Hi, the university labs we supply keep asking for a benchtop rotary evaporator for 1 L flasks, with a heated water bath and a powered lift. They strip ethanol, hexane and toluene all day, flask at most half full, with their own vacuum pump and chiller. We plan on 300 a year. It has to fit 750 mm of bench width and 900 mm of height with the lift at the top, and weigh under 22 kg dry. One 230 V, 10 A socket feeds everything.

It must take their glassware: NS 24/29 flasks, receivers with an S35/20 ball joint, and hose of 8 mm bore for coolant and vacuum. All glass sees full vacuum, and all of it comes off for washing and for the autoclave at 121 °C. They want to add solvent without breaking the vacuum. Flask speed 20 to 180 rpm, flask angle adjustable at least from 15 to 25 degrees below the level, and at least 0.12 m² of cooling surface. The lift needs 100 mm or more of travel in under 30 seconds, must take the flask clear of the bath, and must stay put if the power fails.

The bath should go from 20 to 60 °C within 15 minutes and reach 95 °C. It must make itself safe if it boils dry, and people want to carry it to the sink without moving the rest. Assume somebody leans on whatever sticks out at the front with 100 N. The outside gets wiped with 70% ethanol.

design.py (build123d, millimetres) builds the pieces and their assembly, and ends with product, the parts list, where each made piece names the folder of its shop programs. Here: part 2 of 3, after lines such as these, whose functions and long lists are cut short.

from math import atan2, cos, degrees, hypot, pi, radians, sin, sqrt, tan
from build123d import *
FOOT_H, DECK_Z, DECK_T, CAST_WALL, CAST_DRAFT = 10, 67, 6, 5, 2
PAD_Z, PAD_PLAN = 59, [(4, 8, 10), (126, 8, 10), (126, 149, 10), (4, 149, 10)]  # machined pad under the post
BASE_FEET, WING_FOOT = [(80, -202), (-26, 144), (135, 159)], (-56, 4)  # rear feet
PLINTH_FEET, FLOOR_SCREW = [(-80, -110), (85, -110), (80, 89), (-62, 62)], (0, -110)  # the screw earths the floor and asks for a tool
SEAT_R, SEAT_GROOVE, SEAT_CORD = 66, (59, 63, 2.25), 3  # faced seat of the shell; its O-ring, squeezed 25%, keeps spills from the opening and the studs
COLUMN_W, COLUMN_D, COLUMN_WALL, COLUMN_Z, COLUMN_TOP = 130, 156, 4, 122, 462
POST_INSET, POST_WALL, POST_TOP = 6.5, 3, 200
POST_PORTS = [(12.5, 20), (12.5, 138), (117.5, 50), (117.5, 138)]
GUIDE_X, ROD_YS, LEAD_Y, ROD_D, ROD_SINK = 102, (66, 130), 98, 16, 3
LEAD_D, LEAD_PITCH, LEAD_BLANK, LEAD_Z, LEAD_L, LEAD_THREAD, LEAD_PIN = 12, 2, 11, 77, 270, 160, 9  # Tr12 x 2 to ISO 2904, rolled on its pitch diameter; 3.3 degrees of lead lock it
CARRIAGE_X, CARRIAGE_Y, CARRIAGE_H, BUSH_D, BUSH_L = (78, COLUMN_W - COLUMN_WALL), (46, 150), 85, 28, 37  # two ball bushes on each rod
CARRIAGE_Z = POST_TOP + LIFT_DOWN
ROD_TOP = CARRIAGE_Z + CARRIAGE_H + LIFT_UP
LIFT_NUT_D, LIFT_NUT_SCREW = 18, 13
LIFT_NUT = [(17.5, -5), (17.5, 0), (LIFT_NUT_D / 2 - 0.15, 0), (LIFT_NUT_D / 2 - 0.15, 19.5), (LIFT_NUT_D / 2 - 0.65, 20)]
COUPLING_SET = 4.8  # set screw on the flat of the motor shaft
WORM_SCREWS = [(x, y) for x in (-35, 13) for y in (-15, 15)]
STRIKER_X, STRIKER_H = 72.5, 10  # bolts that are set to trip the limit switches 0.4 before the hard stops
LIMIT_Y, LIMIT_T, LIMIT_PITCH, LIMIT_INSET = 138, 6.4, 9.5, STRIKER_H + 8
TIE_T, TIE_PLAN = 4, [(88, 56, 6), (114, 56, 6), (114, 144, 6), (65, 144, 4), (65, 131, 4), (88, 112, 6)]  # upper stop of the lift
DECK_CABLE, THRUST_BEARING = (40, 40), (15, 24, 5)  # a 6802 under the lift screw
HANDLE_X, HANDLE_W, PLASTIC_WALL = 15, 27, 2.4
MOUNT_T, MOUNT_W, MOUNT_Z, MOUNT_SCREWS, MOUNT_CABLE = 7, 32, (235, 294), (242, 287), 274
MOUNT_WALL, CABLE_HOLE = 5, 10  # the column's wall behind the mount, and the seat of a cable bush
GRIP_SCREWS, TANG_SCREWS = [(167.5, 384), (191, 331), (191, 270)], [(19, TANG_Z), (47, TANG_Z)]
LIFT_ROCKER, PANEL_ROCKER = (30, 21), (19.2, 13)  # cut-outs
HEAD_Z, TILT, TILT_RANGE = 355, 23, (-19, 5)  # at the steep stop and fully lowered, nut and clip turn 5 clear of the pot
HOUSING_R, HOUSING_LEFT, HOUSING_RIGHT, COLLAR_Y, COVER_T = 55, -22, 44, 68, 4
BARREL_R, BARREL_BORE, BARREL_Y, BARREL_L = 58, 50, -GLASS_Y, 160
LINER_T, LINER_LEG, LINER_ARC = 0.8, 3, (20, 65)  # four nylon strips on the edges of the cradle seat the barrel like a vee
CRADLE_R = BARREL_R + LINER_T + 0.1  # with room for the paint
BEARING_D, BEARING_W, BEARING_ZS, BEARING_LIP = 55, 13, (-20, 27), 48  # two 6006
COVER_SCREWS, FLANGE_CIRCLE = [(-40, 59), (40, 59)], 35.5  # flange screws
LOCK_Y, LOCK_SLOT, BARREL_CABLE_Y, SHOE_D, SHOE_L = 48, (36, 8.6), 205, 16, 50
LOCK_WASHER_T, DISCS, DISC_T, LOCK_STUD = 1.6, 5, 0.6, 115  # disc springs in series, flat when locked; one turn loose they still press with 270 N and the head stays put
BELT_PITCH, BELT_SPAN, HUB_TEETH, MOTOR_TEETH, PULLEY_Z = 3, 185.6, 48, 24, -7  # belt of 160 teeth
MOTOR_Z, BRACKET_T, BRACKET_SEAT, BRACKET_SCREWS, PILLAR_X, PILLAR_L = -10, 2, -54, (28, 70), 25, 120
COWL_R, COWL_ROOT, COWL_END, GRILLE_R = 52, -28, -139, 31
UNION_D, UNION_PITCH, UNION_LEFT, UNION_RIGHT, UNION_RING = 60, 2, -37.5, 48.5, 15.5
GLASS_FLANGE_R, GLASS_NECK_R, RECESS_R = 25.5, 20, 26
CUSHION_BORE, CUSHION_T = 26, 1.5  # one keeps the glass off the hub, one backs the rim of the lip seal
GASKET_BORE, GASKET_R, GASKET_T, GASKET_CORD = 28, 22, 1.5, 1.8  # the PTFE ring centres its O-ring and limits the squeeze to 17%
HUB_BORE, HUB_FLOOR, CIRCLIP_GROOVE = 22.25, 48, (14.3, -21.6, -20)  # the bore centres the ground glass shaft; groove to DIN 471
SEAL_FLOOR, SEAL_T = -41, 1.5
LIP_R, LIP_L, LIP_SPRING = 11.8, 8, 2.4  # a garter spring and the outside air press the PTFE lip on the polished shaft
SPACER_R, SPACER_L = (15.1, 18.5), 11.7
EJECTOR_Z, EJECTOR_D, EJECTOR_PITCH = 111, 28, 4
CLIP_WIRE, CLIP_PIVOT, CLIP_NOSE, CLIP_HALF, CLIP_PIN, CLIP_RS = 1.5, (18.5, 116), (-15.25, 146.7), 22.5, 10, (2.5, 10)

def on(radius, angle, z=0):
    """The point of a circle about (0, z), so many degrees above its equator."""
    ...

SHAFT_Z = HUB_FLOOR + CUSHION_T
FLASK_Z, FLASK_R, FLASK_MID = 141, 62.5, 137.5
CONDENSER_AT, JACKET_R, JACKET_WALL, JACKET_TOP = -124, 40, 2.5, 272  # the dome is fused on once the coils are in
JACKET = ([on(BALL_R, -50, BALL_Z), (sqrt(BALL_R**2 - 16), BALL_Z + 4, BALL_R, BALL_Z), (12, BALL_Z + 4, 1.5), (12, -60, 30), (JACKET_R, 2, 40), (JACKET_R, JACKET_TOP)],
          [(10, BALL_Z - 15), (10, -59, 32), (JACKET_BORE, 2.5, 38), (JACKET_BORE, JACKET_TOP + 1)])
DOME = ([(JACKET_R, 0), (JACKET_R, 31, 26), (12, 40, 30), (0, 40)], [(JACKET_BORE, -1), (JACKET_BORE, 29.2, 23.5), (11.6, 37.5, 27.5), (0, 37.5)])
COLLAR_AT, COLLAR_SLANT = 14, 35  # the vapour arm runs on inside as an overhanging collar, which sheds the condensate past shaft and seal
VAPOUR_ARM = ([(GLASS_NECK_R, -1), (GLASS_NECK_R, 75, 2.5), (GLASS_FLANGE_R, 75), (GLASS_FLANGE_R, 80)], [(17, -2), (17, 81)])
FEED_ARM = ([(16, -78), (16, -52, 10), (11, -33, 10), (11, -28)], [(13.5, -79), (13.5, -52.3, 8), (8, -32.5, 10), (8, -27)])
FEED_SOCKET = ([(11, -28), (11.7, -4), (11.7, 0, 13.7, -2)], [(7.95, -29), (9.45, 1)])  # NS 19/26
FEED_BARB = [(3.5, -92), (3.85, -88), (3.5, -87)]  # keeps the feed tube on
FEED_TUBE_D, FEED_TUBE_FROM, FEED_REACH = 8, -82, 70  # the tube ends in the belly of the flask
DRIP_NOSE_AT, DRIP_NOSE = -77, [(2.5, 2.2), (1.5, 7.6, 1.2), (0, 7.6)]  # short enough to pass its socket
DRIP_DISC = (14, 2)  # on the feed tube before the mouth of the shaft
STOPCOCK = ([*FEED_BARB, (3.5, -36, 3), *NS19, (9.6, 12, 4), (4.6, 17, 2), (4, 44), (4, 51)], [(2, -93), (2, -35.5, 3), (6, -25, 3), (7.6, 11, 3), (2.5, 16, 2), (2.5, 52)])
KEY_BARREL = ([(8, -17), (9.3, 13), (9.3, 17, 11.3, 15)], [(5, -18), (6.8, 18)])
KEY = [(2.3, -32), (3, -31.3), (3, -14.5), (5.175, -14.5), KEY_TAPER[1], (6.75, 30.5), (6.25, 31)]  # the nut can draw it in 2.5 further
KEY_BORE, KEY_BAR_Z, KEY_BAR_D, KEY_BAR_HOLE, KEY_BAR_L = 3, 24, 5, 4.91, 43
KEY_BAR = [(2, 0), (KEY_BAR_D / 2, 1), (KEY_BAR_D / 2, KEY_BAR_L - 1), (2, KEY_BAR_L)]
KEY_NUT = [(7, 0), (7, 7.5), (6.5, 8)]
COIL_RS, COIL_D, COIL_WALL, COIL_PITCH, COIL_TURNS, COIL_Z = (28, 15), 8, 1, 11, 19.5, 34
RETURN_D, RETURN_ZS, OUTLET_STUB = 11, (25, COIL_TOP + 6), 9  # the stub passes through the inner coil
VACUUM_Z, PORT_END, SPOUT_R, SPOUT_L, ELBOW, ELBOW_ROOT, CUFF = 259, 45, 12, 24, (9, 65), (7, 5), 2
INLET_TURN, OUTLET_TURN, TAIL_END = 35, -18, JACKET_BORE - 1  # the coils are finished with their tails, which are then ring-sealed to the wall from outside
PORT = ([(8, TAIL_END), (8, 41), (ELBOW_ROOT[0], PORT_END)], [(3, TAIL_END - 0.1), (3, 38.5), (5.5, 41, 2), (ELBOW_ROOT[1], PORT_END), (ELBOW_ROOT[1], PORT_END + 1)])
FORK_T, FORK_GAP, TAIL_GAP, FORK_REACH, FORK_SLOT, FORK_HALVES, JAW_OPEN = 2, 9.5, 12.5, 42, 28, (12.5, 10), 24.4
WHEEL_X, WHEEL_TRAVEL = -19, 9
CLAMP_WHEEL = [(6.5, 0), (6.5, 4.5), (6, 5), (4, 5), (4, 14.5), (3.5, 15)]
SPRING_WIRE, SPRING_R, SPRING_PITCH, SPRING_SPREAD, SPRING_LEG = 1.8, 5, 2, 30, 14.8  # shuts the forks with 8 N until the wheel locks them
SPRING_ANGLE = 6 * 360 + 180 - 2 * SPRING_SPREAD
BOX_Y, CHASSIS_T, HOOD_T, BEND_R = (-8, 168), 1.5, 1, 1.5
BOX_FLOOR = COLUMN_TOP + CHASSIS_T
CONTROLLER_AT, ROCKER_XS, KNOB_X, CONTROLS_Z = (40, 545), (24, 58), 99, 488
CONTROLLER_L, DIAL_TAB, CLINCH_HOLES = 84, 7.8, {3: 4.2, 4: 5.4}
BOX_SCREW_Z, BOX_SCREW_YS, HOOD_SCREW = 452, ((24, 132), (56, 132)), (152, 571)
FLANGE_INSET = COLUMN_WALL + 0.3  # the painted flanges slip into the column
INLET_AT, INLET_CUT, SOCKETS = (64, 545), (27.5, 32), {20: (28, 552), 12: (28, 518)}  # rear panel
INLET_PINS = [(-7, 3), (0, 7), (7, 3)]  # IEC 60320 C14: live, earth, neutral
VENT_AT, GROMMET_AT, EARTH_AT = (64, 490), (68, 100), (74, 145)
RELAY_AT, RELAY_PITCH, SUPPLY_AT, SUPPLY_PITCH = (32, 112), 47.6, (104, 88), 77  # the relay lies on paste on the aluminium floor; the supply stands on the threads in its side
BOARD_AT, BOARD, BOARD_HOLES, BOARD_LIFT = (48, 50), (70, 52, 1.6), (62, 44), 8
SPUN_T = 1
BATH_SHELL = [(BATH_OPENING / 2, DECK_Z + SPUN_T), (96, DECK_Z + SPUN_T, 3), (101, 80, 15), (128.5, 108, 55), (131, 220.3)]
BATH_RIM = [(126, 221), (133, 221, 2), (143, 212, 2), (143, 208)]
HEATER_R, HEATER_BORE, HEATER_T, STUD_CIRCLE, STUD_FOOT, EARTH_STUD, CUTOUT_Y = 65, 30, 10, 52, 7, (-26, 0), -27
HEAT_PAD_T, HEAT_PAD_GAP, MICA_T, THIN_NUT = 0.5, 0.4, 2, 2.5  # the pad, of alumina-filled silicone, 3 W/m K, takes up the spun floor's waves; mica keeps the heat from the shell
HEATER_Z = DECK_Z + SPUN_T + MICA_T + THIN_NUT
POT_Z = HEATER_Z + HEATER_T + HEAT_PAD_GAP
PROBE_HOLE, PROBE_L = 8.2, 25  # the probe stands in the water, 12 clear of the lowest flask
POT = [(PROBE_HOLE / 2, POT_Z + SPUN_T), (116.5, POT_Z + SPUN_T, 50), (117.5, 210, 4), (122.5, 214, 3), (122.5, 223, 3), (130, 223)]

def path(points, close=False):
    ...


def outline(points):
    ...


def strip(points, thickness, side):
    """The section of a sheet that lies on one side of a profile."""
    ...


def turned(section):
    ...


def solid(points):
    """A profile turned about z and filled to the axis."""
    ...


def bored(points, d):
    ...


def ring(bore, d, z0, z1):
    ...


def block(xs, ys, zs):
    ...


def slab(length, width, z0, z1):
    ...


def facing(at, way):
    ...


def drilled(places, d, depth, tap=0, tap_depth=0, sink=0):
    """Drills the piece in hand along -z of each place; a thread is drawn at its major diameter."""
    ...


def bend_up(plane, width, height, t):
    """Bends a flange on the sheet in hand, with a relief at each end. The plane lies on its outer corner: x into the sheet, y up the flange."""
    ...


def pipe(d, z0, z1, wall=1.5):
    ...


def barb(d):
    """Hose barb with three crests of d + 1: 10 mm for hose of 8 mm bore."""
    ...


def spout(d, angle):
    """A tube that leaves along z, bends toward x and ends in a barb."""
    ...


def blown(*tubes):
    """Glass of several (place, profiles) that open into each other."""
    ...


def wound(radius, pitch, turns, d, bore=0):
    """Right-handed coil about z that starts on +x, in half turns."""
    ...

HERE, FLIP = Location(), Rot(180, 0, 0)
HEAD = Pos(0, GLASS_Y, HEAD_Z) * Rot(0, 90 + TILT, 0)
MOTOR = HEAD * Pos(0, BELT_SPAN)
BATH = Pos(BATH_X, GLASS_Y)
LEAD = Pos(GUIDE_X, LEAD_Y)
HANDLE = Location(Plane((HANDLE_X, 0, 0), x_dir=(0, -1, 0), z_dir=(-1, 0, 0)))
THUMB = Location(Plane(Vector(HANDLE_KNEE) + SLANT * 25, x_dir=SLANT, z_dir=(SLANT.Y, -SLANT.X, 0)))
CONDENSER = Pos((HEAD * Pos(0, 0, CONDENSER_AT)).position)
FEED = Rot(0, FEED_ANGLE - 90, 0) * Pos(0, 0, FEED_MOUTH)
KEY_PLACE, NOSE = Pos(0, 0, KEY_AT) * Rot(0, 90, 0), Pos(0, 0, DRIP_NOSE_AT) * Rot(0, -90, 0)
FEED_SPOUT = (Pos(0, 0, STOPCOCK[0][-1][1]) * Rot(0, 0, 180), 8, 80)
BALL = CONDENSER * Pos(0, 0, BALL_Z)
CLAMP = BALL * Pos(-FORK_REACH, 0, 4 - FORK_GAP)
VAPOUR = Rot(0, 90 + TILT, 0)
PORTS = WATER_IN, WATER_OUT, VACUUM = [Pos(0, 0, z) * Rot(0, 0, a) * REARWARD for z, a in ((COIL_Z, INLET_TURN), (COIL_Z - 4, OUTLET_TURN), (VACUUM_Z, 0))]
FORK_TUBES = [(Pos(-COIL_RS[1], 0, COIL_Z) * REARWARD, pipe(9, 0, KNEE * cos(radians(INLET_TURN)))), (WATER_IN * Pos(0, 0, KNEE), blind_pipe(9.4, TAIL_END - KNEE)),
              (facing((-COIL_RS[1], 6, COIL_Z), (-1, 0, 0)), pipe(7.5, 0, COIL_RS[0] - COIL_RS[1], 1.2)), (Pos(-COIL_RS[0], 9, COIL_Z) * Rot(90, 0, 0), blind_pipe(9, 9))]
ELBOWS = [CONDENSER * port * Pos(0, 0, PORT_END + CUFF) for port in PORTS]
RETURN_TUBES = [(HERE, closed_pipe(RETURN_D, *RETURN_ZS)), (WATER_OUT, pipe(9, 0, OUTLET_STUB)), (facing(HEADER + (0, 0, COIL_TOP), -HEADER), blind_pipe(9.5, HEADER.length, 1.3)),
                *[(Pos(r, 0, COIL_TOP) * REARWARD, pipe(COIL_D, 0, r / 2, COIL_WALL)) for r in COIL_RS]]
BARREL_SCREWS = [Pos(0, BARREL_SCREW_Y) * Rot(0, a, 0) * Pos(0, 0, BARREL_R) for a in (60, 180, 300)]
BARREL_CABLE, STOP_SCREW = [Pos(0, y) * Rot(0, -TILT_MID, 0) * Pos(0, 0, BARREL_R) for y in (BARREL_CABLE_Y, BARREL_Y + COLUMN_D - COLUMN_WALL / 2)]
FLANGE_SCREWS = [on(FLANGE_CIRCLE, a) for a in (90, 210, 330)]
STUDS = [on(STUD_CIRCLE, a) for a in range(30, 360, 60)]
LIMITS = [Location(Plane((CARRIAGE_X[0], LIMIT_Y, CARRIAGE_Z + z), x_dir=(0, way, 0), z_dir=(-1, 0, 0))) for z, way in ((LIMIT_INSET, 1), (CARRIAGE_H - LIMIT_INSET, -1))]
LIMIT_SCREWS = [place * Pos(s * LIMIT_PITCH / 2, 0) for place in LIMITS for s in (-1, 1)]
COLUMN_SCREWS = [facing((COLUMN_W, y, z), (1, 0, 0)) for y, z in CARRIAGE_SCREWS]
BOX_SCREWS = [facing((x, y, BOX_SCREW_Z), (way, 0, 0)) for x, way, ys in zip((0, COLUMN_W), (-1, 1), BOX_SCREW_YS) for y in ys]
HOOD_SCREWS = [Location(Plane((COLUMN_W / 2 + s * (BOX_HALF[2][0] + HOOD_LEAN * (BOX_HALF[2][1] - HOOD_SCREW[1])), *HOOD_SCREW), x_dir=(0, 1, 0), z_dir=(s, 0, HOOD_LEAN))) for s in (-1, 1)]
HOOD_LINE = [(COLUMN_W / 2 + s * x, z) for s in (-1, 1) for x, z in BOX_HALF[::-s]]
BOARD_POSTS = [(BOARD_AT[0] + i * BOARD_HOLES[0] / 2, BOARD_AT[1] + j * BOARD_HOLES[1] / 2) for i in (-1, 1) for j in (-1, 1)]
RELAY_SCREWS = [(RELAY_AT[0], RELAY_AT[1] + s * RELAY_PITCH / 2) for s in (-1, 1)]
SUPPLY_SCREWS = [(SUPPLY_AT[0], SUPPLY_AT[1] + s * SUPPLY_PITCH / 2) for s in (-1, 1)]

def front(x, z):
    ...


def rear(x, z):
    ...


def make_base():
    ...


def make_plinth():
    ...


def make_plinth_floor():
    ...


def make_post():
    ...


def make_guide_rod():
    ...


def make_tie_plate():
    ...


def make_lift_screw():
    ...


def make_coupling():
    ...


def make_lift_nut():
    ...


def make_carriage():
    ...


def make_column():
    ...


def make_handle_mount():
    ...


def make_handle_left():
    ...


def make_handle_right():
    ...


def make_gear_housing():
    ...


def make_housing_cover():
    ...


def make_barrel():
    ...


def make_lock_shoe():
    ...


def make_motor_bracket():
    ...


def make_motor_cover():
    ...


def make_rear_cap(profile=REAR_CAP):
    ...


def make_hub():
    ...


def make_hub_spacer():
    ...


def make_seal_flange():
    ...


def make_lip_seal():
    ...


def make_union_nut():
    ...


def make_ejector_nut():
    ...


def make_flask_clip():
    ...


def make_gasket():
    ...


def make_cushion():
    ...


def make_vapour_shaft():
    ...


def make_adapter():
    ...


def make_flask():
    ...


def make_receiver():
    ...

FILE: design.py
def make_condenser_jacket():
    ring_seals = [(VAPOUR, VAPOUR_ARM), *[(port, PORT) for port in PORTS]]
    with BuildPart() as jacket:
        add(blown((HERE, JACKET), (FEED, FEED_ARM)))
        for place, (outer, inner) in ring_seals:
            add(place * solid(outer))
            add(place * solid(inner), mode=Mode.SUBTRACT)
        with BuildPart(mode=Mode.SUBTRACT):  # slanted mouth of the collar
            add(VAPOUR * ring(0, 2 * GLASS_NECK_R + 1, -2, 30))
            split(bisect_by=Plane(VAPOUR * Pos(0, 0, COLLAR_AT) * Rot(0, -COLLAR_SLANT, 0)), keep=Keep.BOTTOM)
    return jacket.part


def make_coolant_fork():
    return blown(*FORK_TUBES)


def make_outlet_tube():
    return blown((HERE, pipe(9, OUTLET_STUB, TAIL_END)))


def make_feed_socket():
    return blown((HERE, FEED_SOCKET))


def horn(part):
    """Place, outer and inner radius of the hose elbow at a part of its bend."""
    d, angle = ELBOW
    return Pos(SPOUT_R, 0) * Rot(0, angle * part, 0) * Pos(-SPOUT_R, 0), *[root + (tip - root) * part for root, tip in zip(ELBOW_ROOT, (d / 2, d / 2 - 1.5))]


def make_hose_elbow():
    places, outers, inners = zip(*[horn(k / 4) for k in range(5)])
    with BuildPart() as elbow:
        for radii, mode in ((outers, Mode.ADD), (inners, Mode.SUBTRACT)):
            for place, r in zip(places, radii):
                with BuildSketch(Plane(place)):
                    Circle(r)
            loft(mode=mode)
        add([ring(2 * inners[0], 2 * outers[0], -CUFF, 0), blown((places[-1], barb(ELBOW[0])))])
    return elbow.part


def make_condenser_dome():
    return blown((HERE, DOME))


def make_outer_coil():
    return wound(COIL_RS[0], COIL_PITCH, COIL_TURNS, COIL_D, COIL_D - 2 * COIL_WALL)


def make_inner_coil():
    return wound(COIL_RS[1], COIL_PITCH, COIL_TURNS, COIL_D, COIL_D - 2 * COIL_WALL)


def make_return_tube():
    return blown(*RETURN_TUBES)


def make_stopcock():
    with BuildPart() as body:
        add(blown((HERE, STOPCOCK), (KEY_PLACE, KEY_BARREL)))
        add([FEED_SPOUT[0] * spout(*FEED_SPOUT[1:]), NOSE * solid(DRIP_NOSE)])
    return body.part


def make_stopcock_key():
    with BuildPart() as key:
        add(solid(KEY))
        for z, d in ((0, KEY_BORE), (KEY_BAR_Z, KEY_BAR_HOLE)):
            with Locations(Plane.YZ.shift_origin((0, 0, z))):
                Hole(d / 2)
    return key.part


def make_key_bar():
    return solid(KEY_BAR)


def make_key_nut():
    return bored(KEY_NUT, 6)


def fork(half):
    """One jaw of the clamp, its ears bent down to the pivot."""
    side = [(-27, TAIL_GAP), (9, TAIL_GAP, FORK_T), (21, FORK_GAP, 2 * FORK_T), (65, FORK_GAP)]
    plan = [(-27, half, 3), (11, half, 4), (33, 23, 8), (52, 23, 8), (65, 19, 2), (65, FORK_SLOT / 2, 1), (FORK_REACH, FORK_SLOT / 2)]
    with BuildPart() as jaw:
        extrude(Plane.XZ * strip(side, FORK_T, Side.LEFT), 25, both=True)
        with BuildSketch():
            add(outline(plan + [(p[0], -p[1], *p[2:]) for p in plan[::-1]]))
            with Locations((FORK_REACH, 0)):
                Circle(FORK_SLOT / 2, mode=Mode.SUBTRACT)
        extrude(amount=20, mode=Mode.INTERSECT)
        for s in (-1, 1):
            bend_up(Plane((0, s * half, TAIL_GAP + FORK_T), x_dir=(0, -s, 0), z_dir=(s, 0, 0)), 10, TAIL_GAP + FORK_T + 5, FORK_T)
        fillet(jaw.edges().filter_by(Axis.Y).group_by(Axis.Z)[0], 4)
        with Locations(Plane.XZ):
            Hole(1.6)
    return jaw.part


def make_upper_fork():
    return fork(FORK_HALVES[0])


def make_lower_fork():
    return fork(FORK_HALVES[1])


def make_clamp_wheel():
    return bored(CLAMP_WHEEL, 4)


def make_clamp_spring():
    with BuildPart() as spring:
        add(wound(SPRING_R, SPRING_PITCH, SPRING_ANGLE / 360, SPRING_WIRE))
        legs = [Pos(0, 0, SPRING_PITCH * a / 360) * Rot(0, 0, a) * Pos(SPRING_R, 0) * Rot(way, 0, 0) * Solid.make_cylinder(SPRING_WIRE / 2, SPRING_LEG) for a, way in ((0, 90), (SPRING_ANGLE, -90))]
    return spring.part.fuse(*legs, glue=True, tol=1e-3)


def make_chassis():
    t, (near, far) = CHASSIS_T, BOX_Y
    with BuildPart() as chassis:
        extrude(Plane.YZ.offset(-5) * strip([(near, 590), (near, COLUMN_TOP, BEND_R + t), (far, COLUMN_TOP, BEND_R + t), (far, 590)], t, Side.LEFT), COLUMN_W + 10, dir=(1, 0, 0))
        with BuildSketch(Plane.XZ):
            half = [(62.6, COLUMN_TOP), (62.6, COLUMN_TOP + 3.5), (66.7, 471.5), (59.85, 586.8, 2)]
            add(outline([(COLUMN_W / 2 + s * p[0], *p[1:]) for s in (-1, 1) for p in half[::-s]]))
        extrude(amount=200, both=True, mode=Mode.INTERSECT)
        for x, s, ys in zip((FLANGE_INSET, COLUMN_W - FLANGE_INSET), (1, -1), BOX_SCREW_YS):
            bend_up(Plane((x, sum(ys) / 2, BOX_FLOOR), x_dir=(s, 0, 0), z_dir=(0, s, 0)), ys[1] - ys[0] + 14, 17, t)
        for place in HOOD_SCREWS:
            tab = Plane(place * Pos(far - HOOD_SCREW[0], 0, -HOOD_T))
            bend_up(Plane(tab.origin, x_dir=-tab.z_dir, z_dir=tab.y_dir), 14, 22, t)
        drilled(BOX_SCREWS + HOOD_SCREWS, CLINCH_HOLES[3], 6)
        cuts = [front(*CONTROLLER_AT) * slab(45.3, 45.3, -t, 0), rear(*INLET_AT) * slab(*INLET_CUT, -t, 0)]  # 1/16 DIN controller, C14 inlet
        add(cuts + [front(x, CONTROLS_Z) * slab(*PANEL_ROCKER[::-1], -t, 0) for x in ROCKER_XS], mode=Mode.SUBTRACT)
        drilled([front(KNOB_X, CONTROLS_Z)], 7.3, 2)
        drilled([front(KNOB_X + DIAL_TAB, CONTROLS_Z)], 3, 2)
        for d, at in SOCKETS.items():
            drilled([rear(*at)], d + 0.2, 2)
        with BuildSketch(Plane(rear(*VENT_AT))):
            with GridLocations(8, 0, 11, 1):
                SlotOverall(22, 3, rotation=90)
        extrude(amount=-t, mode=Mode.SUBTRACT)
        for places, d in ((BOARD_POSTS, CLINCH_HOLES[3]), (RELAY_SCREWS + [EARTH_AT], CLINCH_HOLES[4]), (SUPPLY_SCREWS, 3.4), ([GROMMET_AT], 16)):
            drilled([Pos(x, y, BOX_FLOOR) for x, y in places], d, 2)
    return chassis.part


def make_hood():
    line = [HOOD_LINE[0], *[(*p, BEND_R + HOOD_T) for p in HOOD_LINE[1:-1]], HOOD_LINE[-1]]
    with BuildPart() as hood:
        extrude(Plane.XZ.offset(-BOX_Y[0]) * strip(line, HOOD_T, Side.RIGHT), BOX_Y[1] - BOX_Y[0], dir=(0, 1, 0))
        drilled(HOOD_SCREWS, 3.4, 2)
    return hood.part


def make_speed_board():
    with BuildPart() as board:
        add(slab(*BOARD[:2], 0, BOARD[2]))
        with GridLocations(*BOARD_HOLES, 2, 2):
            Hole(1.6)
    return board.part


def make_bath_shell():
    with BuildPart() as shell:
        add(turned(strip(BATH_SHELL, SPUN_T, Side.RIGHT)))
        drilled([Pos(x, y, DECK_Z + SPUN_T) for x, y in STUDS], 6, 2)
    return shell.part


def make_bath_rim():
    return turned(strip(BATH_RIM, SPUN_T, Side.LEFT))


def make_pot():
    return turned(strip(POT, SPUN_T, Side.RIGHT))


def make_heater_pad():
    with BuildPart() as pad:
        add(ring(HEATER_BORE, 2 * HEATER_R, 0, HEAT_PAD_T))
        with Locations(*STUDS, EARTH_STUD):
            Hole(STUD_FOOT / 2)
    return pad.part


# Bought parts
def hexagon(flats, z0, z1):
    with BuildPart() as prism:
        with BuildSketch(Plane.XY.offset(z0)):
            RegularPolygon(flats / 2, 6, major_radius=False)
        extrude(amount=z1 - z0)
    return prism.part


def cap_screw(d, length):
    return solid([(d / 2, -length), (d / 2, 0), (0.75 * d + 0.5, 0), (0.75 * d + 0.5, d)]) - hexagon(0.75 * d, d / 2, d)


def flat_screw(d, length):
    return solid([(d / 2, -length), (d / 2, -0.62 * d), (1.115 * d, 0)]) - hexagon(0.6 * d, -d / 2, 0)


def pan_screw(d, length):
    top = 0.78 * d
    return solid([(d / 2, -length), (d / 2, 0), (0.96 * d, 0), (0.96 * d, top, d / 2), (0, top)]) - slab(d, d / 4, top / 3, top) - slab(d / 4, d, top / 3, top)


def nut(d, flats, height):
    return hexagon(flats, 0, height) - ring(0, d, 0, height)


def clinch_nut(d, across, height):
    return bored([(CLINCH_HOLES[d] / 2, -0.9), (CLINCH_HOLES[d] / 2, 0), (across / 2, 0), (across / 2, height)], d)


def toothed_washer(d):
    return ring(d + 0.3, 2 * d, 0, (d + 1) / 10)


def weld_stud(d, length):
    return solid([(d / 2 + 0.75, 0), (d / 2 + 0.75, 1), (d / 2, 1), (d / 2, length)])


def ring_terminal(d):
    return ring(d + 0.3, d + 4, 0, 0.8) + block((-2, 2), (-14, -d / 2 - 1), (0, 0.8)) + block((-2, 2), (-14, -6), (0, 4))


def cable_bush(grip):
    r = CABLE_HOLE / 2 - 0.03
    return bored([(r - 0.3, -grip - 2.5), (r + 0.4, -grip), (r, -grip), (r, 0), (r + 1.5, 0), (r + 1.5, 1)], 8.4)


def bearing(bore, d, width):
    race = bore + 0.32 * (d - bore)
    return ring(bore, race, 0, width), turned([(race / 2 + 0.1, 0.3), (d / 2 - 0.16 * (d - bore), 0.3), (d / 2 - 0.16 * (d - bore), 0), (d / 2, 0), (d / 2, width),
                                               (d / 2 - 0.16 * (d - bore), width), (d / 2 - 0.16 * (d - bore), width - 0.3), (race / 2 + 0.1, width - 0.3)])


def foot(d, thread, length):
    stud = solid([(d / 2 - 2, -1.5), (d / 2 - 2, 0), (thread / 2, 0), (thread / 2, length)])
    return solid([(0, -FOOT_H), (d / 2 - 0.7, -FOOT_H, 2), (d / 2, 0)]) - stud, stud


def motor_shaft(z0, z1, flat):
    return ring(0, 8, z0, z1) - block((3, 5), (-4, 4), (z1 - flat, z1))


def make_lift_motor():
    with BuildPart() as motor:
        add([block((-40, 18), (-20, 20), (-33, 0)), ring(0, 13, 0, 1), Pos(-40, 0, -16.5) * Rot(0, -90, 0) * ring(0, 31.5, 0, 52)])
        add([block((-100, -92), (y - 0.25, y + 0.25), (-18, -15)) for y in (-10, 10)])
        Hole(4.05)
        with Locations(*WORM_SCREWS):
            Hole(2, 6)
    return motor.part


def make_spin_motor():
    with BuildPart() as motor:
        add(solid([(20.9, -108.5), (20.9, -41.5), (21, -41.5), (21, 0), (12.5, 0), (12.5, 2.5)]))
        add([block((-2, 2), (y - 0.25, y + 0.25), (-114.5, -108.5)) for y in (-15, 15)])
        Hole(4.05, 20)
        with PolarLocations(16, 4, 45):
            Hole(2, 8)
    return motor.part


def pulley_r(teeth):
    return teeth * BELT_PITCH / (2 * pi) - 0.38


def pulley(teeth, bore, hub, flanges):
    r = pulley_r(teeth)
    with BuildPart() as wheel:
        add(bored([(hub / 2, 0), (hub / 2, 9), (r + 2.5, 9), (r + 2.5, 10), (r, 10), (r, 20)], bore))
        if flanges == 2:
            add(bored([(r + 2.5, 20), (r + 2.5, 21), (hub / 2, 21), (hub / 2, 22)], bore))
        with BuildSketch(Plane.XY.offset(10)):
            with PolarLocations(r - 0.3, teeth):
                Circle(0.95)
        extrude(amount=10, mode=Mode.SUBTRACT)
        drilled([facing((hub / 2, 0, 5), (1, 0, 0))], 4, hub / 2)
    return wheel.part


def make_belt():
    lean = degrees((pulley_r(HUB_TEETH) - pulley_r(MOTOR_TEETH)) / BELT_SPAN)
    with BuildPart() as belt:
        for back, mode in ((1.2, Mode.ADD), (0, Mode.SUBTRACT)):
            a, b = pulley_r(HUB_TEETH) + back, pulley_r(MOTOR_TEETH) + back
            extrude(outline([on(a, 180 - lean), (*on(a, lean), 0, -a), on(b, lean, BELT_SPAN), (*on(b, 180 - lean, BELT_SPAN), 0, BELT_SPAN + b)]), 9, mode=mode)
    return belt.part


def make_cradle_liner():
    half = COLUMN_WALL / 2
    side = [(CRADLE_R - LINER_T, half + LINER_T), (CRADLE_R + LINER_LEG, half + LINER_T), (CRADLE_R + LINER_LEG, half - 0.1), (CRADLE_R, half)]
    with BuildPart() as liner:
        with BuildSketch(Plane.XZ.rotated((0, 0, LINER_ARC[0]))):
            add(outline(side + [(r, -z) for r, z in side[::-1]]))
        revolve(axis=Axis.Z, revolution_arc=LINER_ARC[1] - LINER_ARC[0])
    return liner.part


def make_lock_knob():
    with BuildPart() as knob:
        add(solid([(4, -LOCK_STUD), (4, 0), (8, 0), (8, 2), (20.5, 2), (20.5, 17, 2), (0, 17)]))
        with PolarLocations(25, 6):
            Hole(7)
    return knob.part


def snap_in(length, width, depth, panel):
    """The body of a panel unit, with a wedge at each end that springs out behind the panel."""
    half = [(length / 2 - 0.15, 0), (length / 2 - 0.15, -panel), (length / 2 + 0.55, -panel), (length / 2 - 0.15, -panel - 6), (length / 2 - 0.15, -depth)]
    with BuildPart() as body:
        extrude(Plane.XZ * outline(half + [(-x, z) for x, z in half[::-1]]), width / 2 - 0.15, both=True)
    return body.part


def rocker_switch(length, width, panel, tilt, rows):
    r = length / 2 - 2.2
    with BuildPart() as housing:
        add([slab(length + 2, width + 2.5, 0, 2), snap_in(length, width, 12.5, panel)])
        add(slab(length - 4, width - 3, -7, 2), mode=Mode.SUBTRACT)
        with Locations((0, 0, 1)):
            Cylinder(0.65, width - 1, rotation=(90, 0, 0), mode=Mode.SUBTRACT)
        with GridLocations(7, 10, 3, rows):
            add(slab(0.8, 4.8, -19, -12.5))
    with BuildPart() as rocker:
        with BuildSketch(Plane.XZ):
            Circle(r)
            add(outline([(0, 2.3), (r, 2.3 + r / 6), (r, -2.5), (-r, -2.5), (-r, 2.3 + r / 6)]), mode=Mode.INTERSECT)
        extrude(amount=width / 2 - 1.65, both=True)
        Cylinder(0.6, width - 1.1, rotation=(90, 0, 0))
    return housing.part, Part() + Pos(0, 0, 1) * Rot(0, tilt, 0) * rocker.part


def make_controller():
    with BuildPart() as case:
        add(slab(48, 48, 0, 7))
        chamfer(case.edges().group_by(Axis.Z)[-1], 1)
        add(snap_in(45.3, 45.3, CONTROLLER_L, CHASSIS_T))
        add(Pos(0, 6.5) * slab(43, 30, 6.4, 7), mode=Mode.SUBTRACT)
        with Locations((0, -13.5)):
            with GridLocations(10, 0, 4, 1):
                add(ring(0, 8, 7, 7.8))  # keys
        with GridLocations(36, 7, 2, 5):
            add(ring(0, 5, -CONTROLLER_L - 1, -CONTROLLER_L))  # terminals
    return case.part


def make_potentiometer():
    return ring(0, 16.5, -8.5, 0) + ring(6.1, 7, 0, 7) + block((-7, 7), (-16, -6), (-3, -2)) + Pos(DIAL_TAB, 0) * slab(1, 2.4, -1, 1.5)


def make_knob_shaft():
    return ring(0, 6, 0, 20) - block((1.5, 3), (-3, 3), (10, 20))


def make_speed_knob():
    shaft = make_knob_shaft()
    with BuildPart() as knob:
        add(solid([(8.5, 8), (8, 24)]))
        with PolarLocations(8.8, 12):
            Hole(1)
        add(shaft, mode=Mode.SUBTRACT)
    return knob.part


def make_limit_switch():
    with BuildPart() as case:
        add([block((-9.9, 9.9), (-2.9, 7.3), (0, LIMIT_T)), *[block((x - 0.25, x + 0.25), (-9.3, -2.9), (1.6, 4.8)) for x in (-8, 0.8, 8)]])
        add(block((-1.05, 1.05), (3, 7.3), (2.15, 4.25)), mode=Mode.SUBTRACT)
        with GridLocations(LIMIT_PITCH, 0, 2, 1):
            Hole(1.175)
    return case.part


def make_inlet():
    with BuildPart() as inlet:
        add([slab(31, 36, 0, 3), snap_in(*INLET_CUT, 22, CHASSIS_T), Pos(0, -10.5) * slab(24, 9, 3, 3.6)])
        add(Pos(0, 5) * slab(24.5, 16.5, -14, 3), mode=Mode.SUBTRACT)
        with Locations(*INLET_PINS):
            add([slab(2, 4, -14, 0), slab(0.8, 4.8, -30, -22)])
    return inlet.part


def make_mains_connector():
    with BuildPart() as body:
        with Locations((0, 5)):
            add([slab(24.5, 16.5, -14, 4), slab(28, 20, 4, 32), solid([(6, 32), (4.5, 46)])])
        with Locations(*INLET_PINS):
            add(slab(1.96, 4, -14, 1), mode=Mode.SUBTRACT)
    return body.part


def make_mains_plug():
    return solid([(18, 0), (18, 18), (12, 36), (6, 38), (4.5, 52)]) + [Pos(0, y) * ring(0, 4.8, -19, 0) for y in (-9.5, 9.5)]


def connector(d):
    """Round panel socket, its nut and the screwed cable plug."""
    socket = solid([(d / 2 - 2, -12), (d / 2 - 2, -8), (d / 2, -8), (d / 2, 0), (d / 2 + 2, 0), (d / 2 + 2, 2), (d / 2, 2), (d / 2, 8)])
    return socket, nut(d, d + 3, 3), solid([(d / 2 + 2, 2), (d / 2 + 2, 11), (d / 2 - 1, 11), (d / 2 - 1, 26), (d / 4 + 1, 32)]) - ring(0, d, 2, 8)


def make_relay():
    with BuildPart() as relay:
        add(slab(45, 60, 0, 21))
        with GridLocations(25.4, 46, 2, 2):
            add(ring(0, 8, 21, 23))
        with GridLocations(0, RELAY_PITCH, 1, 2):
            add(slab(10, 13, 3, 21), mode=Mode.SUBTRACT)
            Hole(2.25)
    return relay.part


def make_supply():
    with BuildPart() as supply:
        add(slab(30, 129, 0, 97))
        add(block((-15, 0), (47.5, 64.5), (0, 97)), mode=Mode.SUBTRACT)  # terminal step
        with GridLocations(0, SUPPLY_PITCH, 1, 2):
            Hole(1.5, 5)
    return supply.part


def make_heater():
    with BuildPart() as heater:
        add([ring(HEATER_BORE, 2 * HEATER_R, 0, HEATER_T), *[Pos(x, 28) * ring(0, 5, -14, 0) for x in (-12, 12)]])
        with Locations(*[(x, y, HEATER_T) for x, y in [*STUDS, EARTH_STUD]]):
            CounterBoreHole(2.75, STUD_FOOT / 2, 1 - HEAT_PAD_GAP)  # seats on the feet of the studs, which sets the squeeze of the pad
        with Locations((-12, CUTOUT_Y), (12, CUTOUT_Y)):
            Hole(1.5, 7)
    return heater.part


def make_cut_out():
    with BuildPart() as thermostat:
        add([slab(32, 8, -0.8, 0), ring(0, 16, -13, 0), ring(0, 4, -19, -13), *[Pos(x, 0) * slab(0.8, 6.3, -22, -13) for x in (-5, 5)]])
        with GridLocations(24, 0, 2, 1):
            Hole(1.7)
    return thermostat.part


def make_probe():
    with BuildPart() as probe:
        add([hexagon(17, 0, 4), ring(0, 8, -10, 0), solid([(2, 4), (2, PROBE_L, 1.5), (0, PROBE_L)])])
        add(ring(8, 13.2, 0, 1.5), mode=Mode.SUBTRACT)
    return probe.part


def garter_spring(radius, d, wire):
    with BuildPart() as garter:
        with BuildSketch(Plane.XZ):
            with Locations((radius + d / 2, 0)):
                Circle(d / 2)
                Circle(d / 2 - wire, mode=Mode.SUBTRACT)
        revolve(axis=Axis.Z, revolution_arc=358)
    return garter.part

def make_feed_tube():
    start, end = (FEED * Pos(0, 0, FEED_TUBE_FROM)).position, (VAPOUR * Pos(0, 0, FLASK_Z + FEED_REACH - CONDENSER_AT)).position
    with BuildPart() as tube:
        with BuildSketch(Plane(FEED * Pos(0, 0, FEED_TUBE_FROM))):
            Circle(FEED_TUBE_D / 2)
            Circle(3.48, mode=Mode.SUBTRACT)
        sweep(path=Plane.XZ * path([(start.X, start.Z), (0, 0, 300), (end.X, end.Z)]))
        add(FEED * bored([(r + 0.5, z) for r, z in FEED_BARB], 7.5))  # stretched over the barb
        add(FEED * solid([(r - 0.02, z) for r, z in FEED_BARB]), mode=Mode.SUBTRACT)
    return tube.part


HEAT_SWITCH, SPIN_SWITCH = [front(x, CONTROLS_Z) * Rot(0, 0, 90) for x in ROCKER_XS]
LIFT_SWITCH, CONTROLLER, INLET = HANDLE * THUMB, front(*CONTROLLER_AT), rear(*INLET_AT)
DIAL = front(KNOB_X, CONTROLS_Z) * Pos(0, 0, -CHASSIS_T)
BATH_SOCKET, PROBE_SOCKET = [rear(*at) for at in SOCKETS.values()]
RELAY, SUPPLY, PCB = Pos(*RELAY_AT, BOX_FLOOR), Pos(*SUPPLY_AT, BOX_FLOOR), Pos(*BOARD_AT, COLUMN_TOP + BOARD_LIFT)
HEATER, PLUG = BATH * Pos(0, 0, HEATER_Z), Pos(105, 195, 18) * Rot(0, -90, 0)
LOCK = Pos(COLUMN_W, LOCK_Y, HEAD_Z) * Rot(0, 90, 0)
SEAL = HEAD * Pos(0, 0, SEAL_FLOOR - CUSHION_T - SEAL_T)
UNIONS = [HEAD * Pos(0, 0, UNION_LEFT) * FLIP, HEAD * Pos(0, 0, UNION_RIGHT)]
CLIP = HEAD * Pos(CLIP_PIVOT[0], 0, CLIP_PIVOT[1]) * Rot(0, -degrees(atan2(CLIP_NOSE[1] - CLIP_PIVOT[1], CLIP_NOSE[0] - CLIP_PIVOT[0])), 0)
COCK = CONDENSER * FEED * KEY_PLACE
WHEEL = CLAMP * Pos(WHEEL_X, 0, TAIL_GAP - CLAMP_WHEEL[-1][1])

if __name__ == "__main__":
    feet = [Pos(x, y, FOOT_H) for x, y in BASE_FEET] + [BATH * Pos(x, y, FOOT_H) for x, y in PLINTH_FEET]
    rubber, stud = foot(19, 6, 12)
    small_rubber, small_stud = foot(13, 4, 10)
    lift_inner, lift_outer = bearing(*THRUST_BEARING)
    hub_inner, hub_outer = bearing(30, BEARING_D, BEARING_W)
    panel_switch, panel_rocker = rocker_switch(*PANEL_ROCKER, CHASSIS_T, -10, 1)
    lift_switch, lift_rocker = rocker_switch(*LIFT_ROCKER, PLASTIC_WALL + 0.2, 0, 2)
    bath_socket, bath_nut, bath_plug = connector(20)
    probe_socket, probe_nut, probe_plug = connector(12)
    rod, union_nut, limit_switch = make_guide_rod(), make_union_nut(), make_limit_switch()
    m3_pan, m4_pan, m4_flat, m4_cap = pan_screw(3, 6), pan_screw(4, 8), flat_screw(4, 16), cap_screw(4, 12)
    m8_button = solid([(4, -20), (4, 0), (7, 0), (7, 0.8), (3.2, 4.4, 5.5, 3)]) - hexagon(5, 1.8, 4.4)
    strikers = [Pos(STRIKER_X, LIMIT_Y, POST_TOP), Pos(STRIKER_X, LIMIT_Y, ROD_TOP) * FLIP]
    bath_nuts = [*[BATH * Pos(x, y, DECK_Z - DECK_T) * FLIP for x, y in STUDS], HEATER * Pos(*EARTH_STUD, -THIN_NUT - 0.8) * FLIP]
    m5_nut, tapping = nut(5, 8, 4.7), pan_screw(2.9, 22)
    gland = hexagon(15, 0, 3.5) + solid([(6, -8), (6, 5.5), (8.3, 5.5), (8.3, 17), (6, 22)]) - ring(0, 7, -8, 22)
    assembly = Compound(children=[
        HERE * make_base(),  # Base-1
        *[place * rubber for place in feet],  # Foot
        *[place * stud for place in feet],  # Foot stud
        Pos(*WING_FOOT, FOOT_H) * small_rubber,  # Small foot-1
        Pos(*WING_FOOT, FOOT_H) * small_stud,  # Small foot stud-1
        Pos(0, 0, DECK_Z) * make_post(),  # Post-1
        *[Pos(x, y, PAD_Z) * FLIP * cap_screw(5, 20) for x, y in POST_PORTS],  # Post screw
        *[Pos(GUIDE_X, y, DECK_Z - ROD_SINK) * rod for y in ROD_YS],  # Guide rod
        *[Pos(GUIDE_X, y) * end * m8_button for end in (Pos(0, 0, PAD_Z) * FLIP, Pos(0, 0, ROD_TOP + TIE_T)) for y in ROD_YS],  # Rod screw
        Pos(0, 0, ROD_TOP) * make_tie_plate(),  # Tie plate-1
        *[place * Pos(0, 0, STRIKER_H - 3.5) * (hexagon(8, 0, 3.5) + ring(0, 5, -12, 0)) for place in strikers],  # Striker
        *[place * m5_nut for place in strikers],  # Striker nut
        LEAD * Pos(0, 0, PAD_Z) * make_lift_motor(),  # Lift motor-1
        LEAD * Pos(0, 0, PAD_Z) * motor_shaft(-33, 15, 12),  # Lift motor shaft-1
        *[LEAD * Pos(x, y, DECK_Z) * m4_cap for x, y in WORM_SCREWS],  # Cap screw
        LEAD * Pos(0, 0, DECK_Z - THRUST_BEARING[2]) * lift_inner,  # Lift bearing inner-1
        LEAD * Pos(0, 0, DECK_Z - THRUST_BEARING[2]) * lift_outer,  # Lift bearing outer-1
        LEAD * Pos(0, 0, DECK_Z) * make_coupling(),  # Coupling-1
        LEAD * Pos(9, 0, DECK_Z + COUPLING_SET) * Rot(0, 90, 0) * (ring(0, 4, -6, 0) - hexagon(2, -2, 0)),  # Set screw-1
        LEAD * Pos(0, 0, LEAD_Z) * make_lift_screw(),  # Lift screw-1
        LEAD * Pos(0, 10, LEAD_Z + LEAD_PIN) * Rot(90, 0, 0) * ring(1.8, 3, 0, 20),  # Spring pin-1
        HERE * make_carriage(),  # Carriage-1
        *[Pos(GUIDE_X, y, CARRIAGE_Z + z) * ring(ROD_D + 0.04, BUSH_D, 0, BUSH_L) for z in (0, CARRIAGE_H - BUSH_L) for y in ROD_YS],  # Ball bush
        LEAD * Pos(0, 0, CARRIAGE_Z) * make_lift_nut(),  # Lift nut-1
        *[LEAD * Pos(s * LIFT_NUT_SCREW, 0, CARRIAGE_Z + LIFT_NUT[0][1]) * FLIP * m4_cap for s in (-1, 1)],  # Cap screw
        *[place * limit_switch for place in LIMITS],  # Limit switch
        *[place * block((-1, 1), (4, 8.9), (2.2, 4.2)) for place in LIMITS],  # Limit plunger
        *[place * Pos(0, 0, LIMIT_T) * pan_screw(2, 12) for place in LIMIT_SCREWS],  # Switch screw
        HERE * make_column(),  # Column-1
        *[place * m4_flat for place in COLUMN_SCREWS],  # Countersunk screw
        HANDLE * make_handle_mount(),  # Handle mount-1
        *[HANDLE * facing((MOUNT_T, z, 0), (1, 0, 0)) * flat_screw(5, 12) for z in MOUNT_SCREWS],  # Mount screw
        HANDLE * facing((-MOUNT_WALL, MOUNT_CABLE, 0), (-1, 0, 0)) * cable_bush(12.3),  # Long cable bush-1
        *[place * cable_bush(8.3) for place in (Pos(*DECK_CABLE, DECK_Z), HEAD * BARREL_CABLE)],  # Cable bush
        HANDLE * make_handle_left(),  # Handle left-1
        HANDLE * make_handle_right(),  # Handle right-1
        *[HANDLE * Pos(*at, HANDLE_W / 2 - 3) * tapping for at in GRIP_SCREWS + TANG_SCREWS],  # Handle screw
        LIFT_SWITCH * lift_switch,  # Lift switch-1
        LIFT_SWITCH * lift_rocker,  # Lift rocker-1
        *[Pos(0, y, HEAD_Z) * Rot(a, 0, 0) * make_cradle_liner() for y in (COLUMN_WALL / 2, COLUMN_D - COLUMN_WALL / 2) for a in (90, -90)],  # Cradle liner
        LOCK * ring(8.4, 16, 0, LOCK_WASHER_T),  # Lock washer-1
        *[LOCK * Pos(0, 0, LOCK_WASHER_T + k * DISC_T) * ring(8.2, 16, 0, DISC_T) for k in range(DISCS)],  # Disc spring
        LOCK * Pos(0, 0, LOCK_WASHER_T + DISCS * DISC_T) * make_lock_knob(),  # Lock knob-1
        Pos(BARREL_BORE - SHOE_D / 2, LOCK_Y, HEAD_Z) * Rot(0, 90, 0) * make_lock_shoe(),  # Lock shoe-1
        Pos(BARREL_BORE - SHOE_D - 1.25, LOCK_Y, HEAD_Z) * Rot(0, -90, 0) * (nut(8, 13, 6.8) + bored([(6.1, 6.8), (5.2, 9.2)], 8)),  # Keeper nut-1
        HEAD * make_barrel(),  # Barrel-1
        HEAD * STOP_SCREW * cap_screw(6, 6),  # Stop screw-1
        HEAD * make_gear_housing(),  # Gear housing-1
        *[HEAD * place * m4_flat for place in BARREL_SCREWS],  # Countersunk screw
        HEAD * Pos(0, BARREL_Y + BARREL_L) * Rot(-90, 0, 0) * make_rear_cap(),  # Rear cap-1
        HEAD * Pos(0, 0, HOUSING_LEFT - COVER_T) * make_housing_cover(),  # Housing cover-1
        *[HEAD * Pos(x, y, HOUSING_LEFT - COVER_T) * FLIP * pan_screw(4, 12) for x, y in COVER_SCREWS],  # Cover screw
        HEAD * make_seal_flange(),  # Seal flange-1
        *[HEAD * Pos(x, y, -32) * FLIP * m4_flat for x, y in FLANGE_SCREWS],  # Countersunk screw
        *[HEAD * Pos(0, 0, z) * hub_inner for z in BEARING_ZS],  # Hub bearing inner
        *[HEAD * Pos(0, 0, z) * hub_outer for z in BEARING_ZS],  # Hub bearing outer
        HEAD * make_hub(),  # Hub-1
        HEAD * Pos(0, 0, BEARING_ZS[1] - SPACER_L) * make_hub_spacer(),  # Hub spacer-1
        HEAD * Pos(0, 0, BEARING_ZS[0] - 1.5) * (ring(2 * CIRCLIP_GROOVE[0], 36, 0, 1.5) - block((0, 20), (-2, 2), (0, 2))),  # Circlip-1
        HEAD * Pos(0, 0, PULLEY_Z) * Rot(0, 0, 90) * pulley(HUB_TEETH, 30.04, 38, 2),  # Hub pulley-1
        HEAD * Pos(0, 19, PULLEY_Z + 5) * Rot(-90, 0, 0) * (ring(0, 4, -4, 0) - hexagon(2, -2, 0)),  # Hub set screw-1
        HEAD * Pos(0, 0, PULLEY_Z + 10.5) * make_belt(),  # Belt-1
        MOTOR * make_motor_bracket(),  # Motor bracket-1
        MOTOR * Pos(0, 0, MOTOR_Z) * make_spin_motor(),  # Spin motor-1
        MOTOR * Pos(0, 0, MOTOR_Z) * motor_shaft(-20, 22, 16),  # Spin motor shaft-1
        MOTOR * Pos(0, 0, PULLEY_Z) * pulley(MOTOR_TEETH, 8, 18, 1),  # Motor pulley-1
        MOTOR * Pos(9, 0, PULLEY_Z + 5) * Rot(0, 90, 0) * (ring(0, 4, -6, 0) - hexagon(2, -2, 0)),  # Set screw-2
        *[MOTOR * Pos(*on(16, a), MOTOR_Z + BRACKET_T) * m4_pan for a in range(45, 360, 90)],  # Motor screw
        *[MOTOR * place * Pos(0, 0, BRACKET_SEAT - BRACKET_T) * FLIP * m4_pan for place in GridLocations(*BRACKET_SCREWS, 2, 2)],  # Motor screw
        *[MOTOR * Pos(s * PILLAR_X, 0, MOTOR_Z) * Rot(180, 0, 90) * (hexagon(5.5, 0, PILLAR_L) + ring(0, 3, -6, 0) - ring(0, 3, PILLAR_L - 9, PILLAR_L)) for s in (-1, 1)],  # Pillar
        *[MOTOR * Pos(s * PILLAR_X, 0, MOTOR_Z + BRACKET_T) * nut(3, 5.5, 2.4) for s in (-1, 1)],  # Pillar nut
        MOTOR * make_motor_cover(),  # Motor cover-1
        *[MOTOR * Pos(s * PILLAR_X, 0, COWL_END - 0.6) * FLIP * flat_screw(3, 16) for s in (-1, 1)],  # Grille screw
        SEAL * make_lip_seal(),  # Lip seal-1
        SEAL * Pos(0, 0, LIP_L - 1 - LIP_SPRING / 2) * garter_spring(LIP_R - 0.1, LIP_SPRING, 0.3),  # Seal garter-1
        *[place * union_nut for place in UNIONS],  # Union nut
        *[place * Pos(0, 0, UNION_RING) * garter_spring(GLASS_NECK_R, 8, 0.7) for place in UNIONS],  # Coil ring
        *[HEAD * Pos(0, 0, z) * make_cushion() for z in (HUB_FLOOR, SEAL_FLOOR - CUSHION_T)],  # Cushion
        HEAD * Pos(0, 0, SHAFT_Z + 4) * make_gasket(),  # Gasket-1
        HEAD * Pos(0, 0, SHAFT_Z + 4 + GASKET_T / 2) * Torus(GASKET_R + GASKET_CORD / 2, GASKET_CORD / 2),  # Flange O-ring-1
        HEAD * make_vapour_shaft(),  # Vapour shaft-1
        HEAD * make_adapter(),  # Adapter-1
        HEAD * Pos(0, 0, EJECTOR_Z) * make_ejector_nut(),  # Ejector nut-1
        CLIP * make_flask_clip(),  # Flask clip-1
        HEAD * Pos(0, 0, FLASK_Z) * make_flask(),  # Flask-1
        CONDENSER * make_condenser_jacket(),  # Condenser jacket-1
        CONDENSER * Pos(0, 0, JACKET_TOP) * make_condenser_dome(),  # Condenser dome-1
        CONDENSER * Pos(0, 0, COIL_Z) * Rot(0, 0, 180) * make_outer_coil(),  # Outer coil-1
        CONDENSER * Pos(0, 0, COIL_Z) * Rot(0, 0, 180) * make_inner_coil(),  # Inner coil-1
        *[place * make_hose_elbow() for place in ELBOWS],  # Hose elbow
        CONDENSER * make_return_tube(),  # Return tube-1
        CONDENSER * make_coolant_fork(),  # Coolant fork-1
        CONDENSER * WATER_OUT * make_outlet_tube(),  # Outlet tube-1
        CONDENSER * FEED * make_feed_socket(),  # Feed socket-1
        CONDENSER * FEED * make_stopcock(),  # Stopcock-1
        CONDENSER * make_feed_tube(),  # Feed tube-1
        CONDENSER * VAPOUR * Pos(0, 0, COLLAR_AT) * ring(FEED_TUBE_D - 0.1, DRIP_DISC[0], 0, DRIP_DISC[1]),  # Drip disc-1
        COCK * make_stopcock_key(),  # Stopcock key-1
        COCK * Pos(-KEY_BAR_L / 2, 0, KEY_BAR_Z) * Rot(0, 90, 0) * make_key_bar(),  # Key bar-1
        COCK * Pos(0, 0, -20) * ring(6.4, 14, 0, 3),  # Key washer-1
        COCK * Pos(0, 0, -21.25) * Torus(4.5, 1.5),  # Key O-ring-1
        COCK * Pos(0, 0, -22.5) * FLIP * make_key_nut(),  # Key nut-1
        BALL * make_receiver(),  # Receiver-1
        CLAMP * make_upper_fork(),  # Upper fork-1
        CLAMP * FLIP * make_lower_fork(),  # Lower fork-1
        CLAMP * Pos(0, -FORK_HALVES[0]) * Rot(90, 0, 0) * solid([(0, -26.8), (2.6, -25, 1.6, -26.3), (1.5, -25), (1.5, 0), (2.6, 0), (0, 1.8, 1.6, 1.3)]),  # Clamp rivet-1
        (SPRING := CLAMP * Rot(90, 0, SPRING_SPREAD - 90) * Pos(0, 0, -SPRING_PITCH * SPRING_ANGLE / 720)) * make_clamp_spring(),  # Clamp spring-1
        CLAMP * Rot(90, 0, 0) * ring(3.2, 7, -7.5, 7.5),  # Clamp sleeve-1
        CLAMP * Pos(WHEEL_X, 0, -TAIL_GAP) * weld_stud(4, 16),  # Clamp stud-1
        WHEEL * make_clamp_wheel(),  # Clamp wheel-1
        HERE * make_chassis(),  # Chassis-1
        *[place * Pos(0, 0, -wall - CHASSIS_T) * FLIP * clinch_nut(3, 6.3, 1.5) for places, wall in ((BOX_SCREWS, FLANGE_INSET), (HOOD_SCREWS, HOOD_T)) for place in places],  # Clinch nut
        *[Pos(x, y, COLUMN_TOP) * FLIP * clinch_nut(4, 7.9, 2) for x, y in [*RELAY_SCREWS, EARTH_AT]],  # Large clinch nut
        *[place * pan_screw(3, 8) for place in BOX_SCREWS],  # Box screw
        HERE * make_hood(),  # Hood-1
        *[place * toothed_washer(3) for place in HOOD_SCREWS],  # Hood washer
        *[place * Pos(0, 0, 0.4) * m3_pan for place in HOOD_SCREWS],  # Pan screw
        CONTROLLER * make_controller(),  # Controller-1
        CONTROLLER * Pos(0, 6.5, 6.4) * slab(43, 30, 0, 0.5),  # Controller display-1
        HEAT_SWITCH * panel_switch,  # Heating switch-1
        HEAT_SWITCH * panel_rocker,  # Heating rocker-1
        SPIN_SWITCH * panel_switch,  # Rotation switch-1
        SPIN_SWITCH * panel_rocker,  # Rotation rocker-1
        DIAL * make_potentiometer(),  # Potentiometer-1
        DIAL * make_knob_shaft(),  # Potentiometer shaft-1
        DIAL * Pos(0, 0, CHASSIS_T) * nut(7, 10, 2.5),  # Potentiometer nut-1
        DIAL * make_speed_knob(),  # Speed knob-1
        DIAL * ring(0, 15.5, 24, 25.5),  # Speed knob cap-1
        INLET * make_inlet(),  # Mains inlet-1
        INLET * make_mains_connector(),  # Mains connector-1
        PLUG * make_mains_plug(),  # Mains plug-1
        BATH_SOCKET * bath_socket,  # Bath socket-1
        BATH_SOCKET * Pos(0, 0, -CHASSIS_T - 0.5) * (ring(20.3, 26, 0, 0.5) + block((-3, 3), (12, 18), (0, 0.5)) + block((-3, 3), (17.5, 18), (-7, 0))),  # Socket earth tag-1
        BATH_SOCKET * Pos(0, 0, -CHASSIS_T - 3.5) * bath_nut,  # Bath socket nut-1
        BATH_SOCKET * bath_plug,  # Bath plug-1
        PROBE_SOCKET * probe_socket,  # Probe socket-1
        PROBE_SOCKET * Pos(0, 0, -CHASSIS_T - 3) * probe_nut,  # Probe socket nut-1
        PROBE_SOCKET * probe_plug,  # Probe plug-1
        RELAY * make_relay(),  # Relay-1
        *[Pos(x, y, BOX_FLOOR + 3) * m4_pan for x, y in RELAY_SCREWS],  # Relay screw
        SUPPLY * make_supply(),  # Power supply-1
        *[Pos(x, y, COLUMN_TOP) * FLIP * m3_pan for x, y in SUPPLY_SCREWS],  # Pan screw
        *[Pos(x, y, COLUMN_TOP) * ring(3, 4.2, 0, BOARD_LIFT) for x, y in BOARD_POSTS],  # Standoff
        PCB * make_speed_board(),  # Speed board-1
        *[Pos(x, y, COLUMN_TOP + BOARD_LIFT + BOARD[2]) * m3_pan for x, y in BOARD_POSTS],  # Pan screw
        Pos(*EARTH_AT, BOX_FLOOR) * ring_terminal(4),  # Earth tag-1
        Pos(*EARTH_AT, BOX_FLOOR + 0.8) * toothed_washer(4),  # Earth washer-1
        Pos(*EARTH_AT, BOX_FLOOR + 1.3) * m4_pan,  # Earth screw-1
        Pos(*GROMMET_AT, COLUMN_TOP) * bored([(10, -2), (10, 0), (8, 0), (8, CHASSIS_T), (10, CHASSIS_T), (10, CHASSIS_T + 2)], 12),  # Grommet-1
        BATH * make_plinth(),  # Plinth-1
        BATH * Pos(0, 0, FOOT_H) * make_plinth_floor(),  # Plinth floor-1
        BATH * Pos(*FLOOR_SCREW, FOOT_H) * FLIP * toothed_washer(4),  # Earth washer-2
        BATH * Pos(*FLOOR_SCREW, FOOT_H - 0.5) * FLIP * m4_pan,  # Earth screw-2
        BATH * Pos(0, 0, DECK_Z - SEAT_GROOVE[2] / 2) * Torus(SEAT_GROOVE[0] + SEAT_CORD / 2, SEAT_CORD / 2),  # Shell O-ring-1
        BATH * make_bath_shell(),  # Bath shell-1
        BATH * make_bath_rim(),  # Bath rim-1
        BATH * make_pot(),  # Pot-1
        *[BATH * Pos(x, y, POT_Z) * FLIP * weld_stud(5, 30) for x, y in [*STUDS, EARTH_STUD]],  # Weld stud
        HEATER * Pos(0, 0, HEATER_T) * make_heater_pad(),  # Heater pad-1
        HEATER * make_heater(),  # Heater-1
        *[HEATER * Pos(x, y) * FLIP * nut(5, 8, THIN_NUT) for x, y in [*STUDS, EARTH_STUD]],  # Heater nut
        *[BATH * Pos(x, y, DECK_Z + SPUN_T) * ring(5.3, 15, 0, MICA_T) for x, y in STUDS],  # Mica washer
        *[place * toothed_washer(5) for place in bath_nuts],  # Bath washer
        *[place * Pos(0, 0, 0.6) * m5_nut for place in bath_nuts],  # Bath nut
        HEATER * Pos(*EARTH_STUD, -THIN_NUT) * FLIP * ring_terminal(5),  # Bath earth tag-1
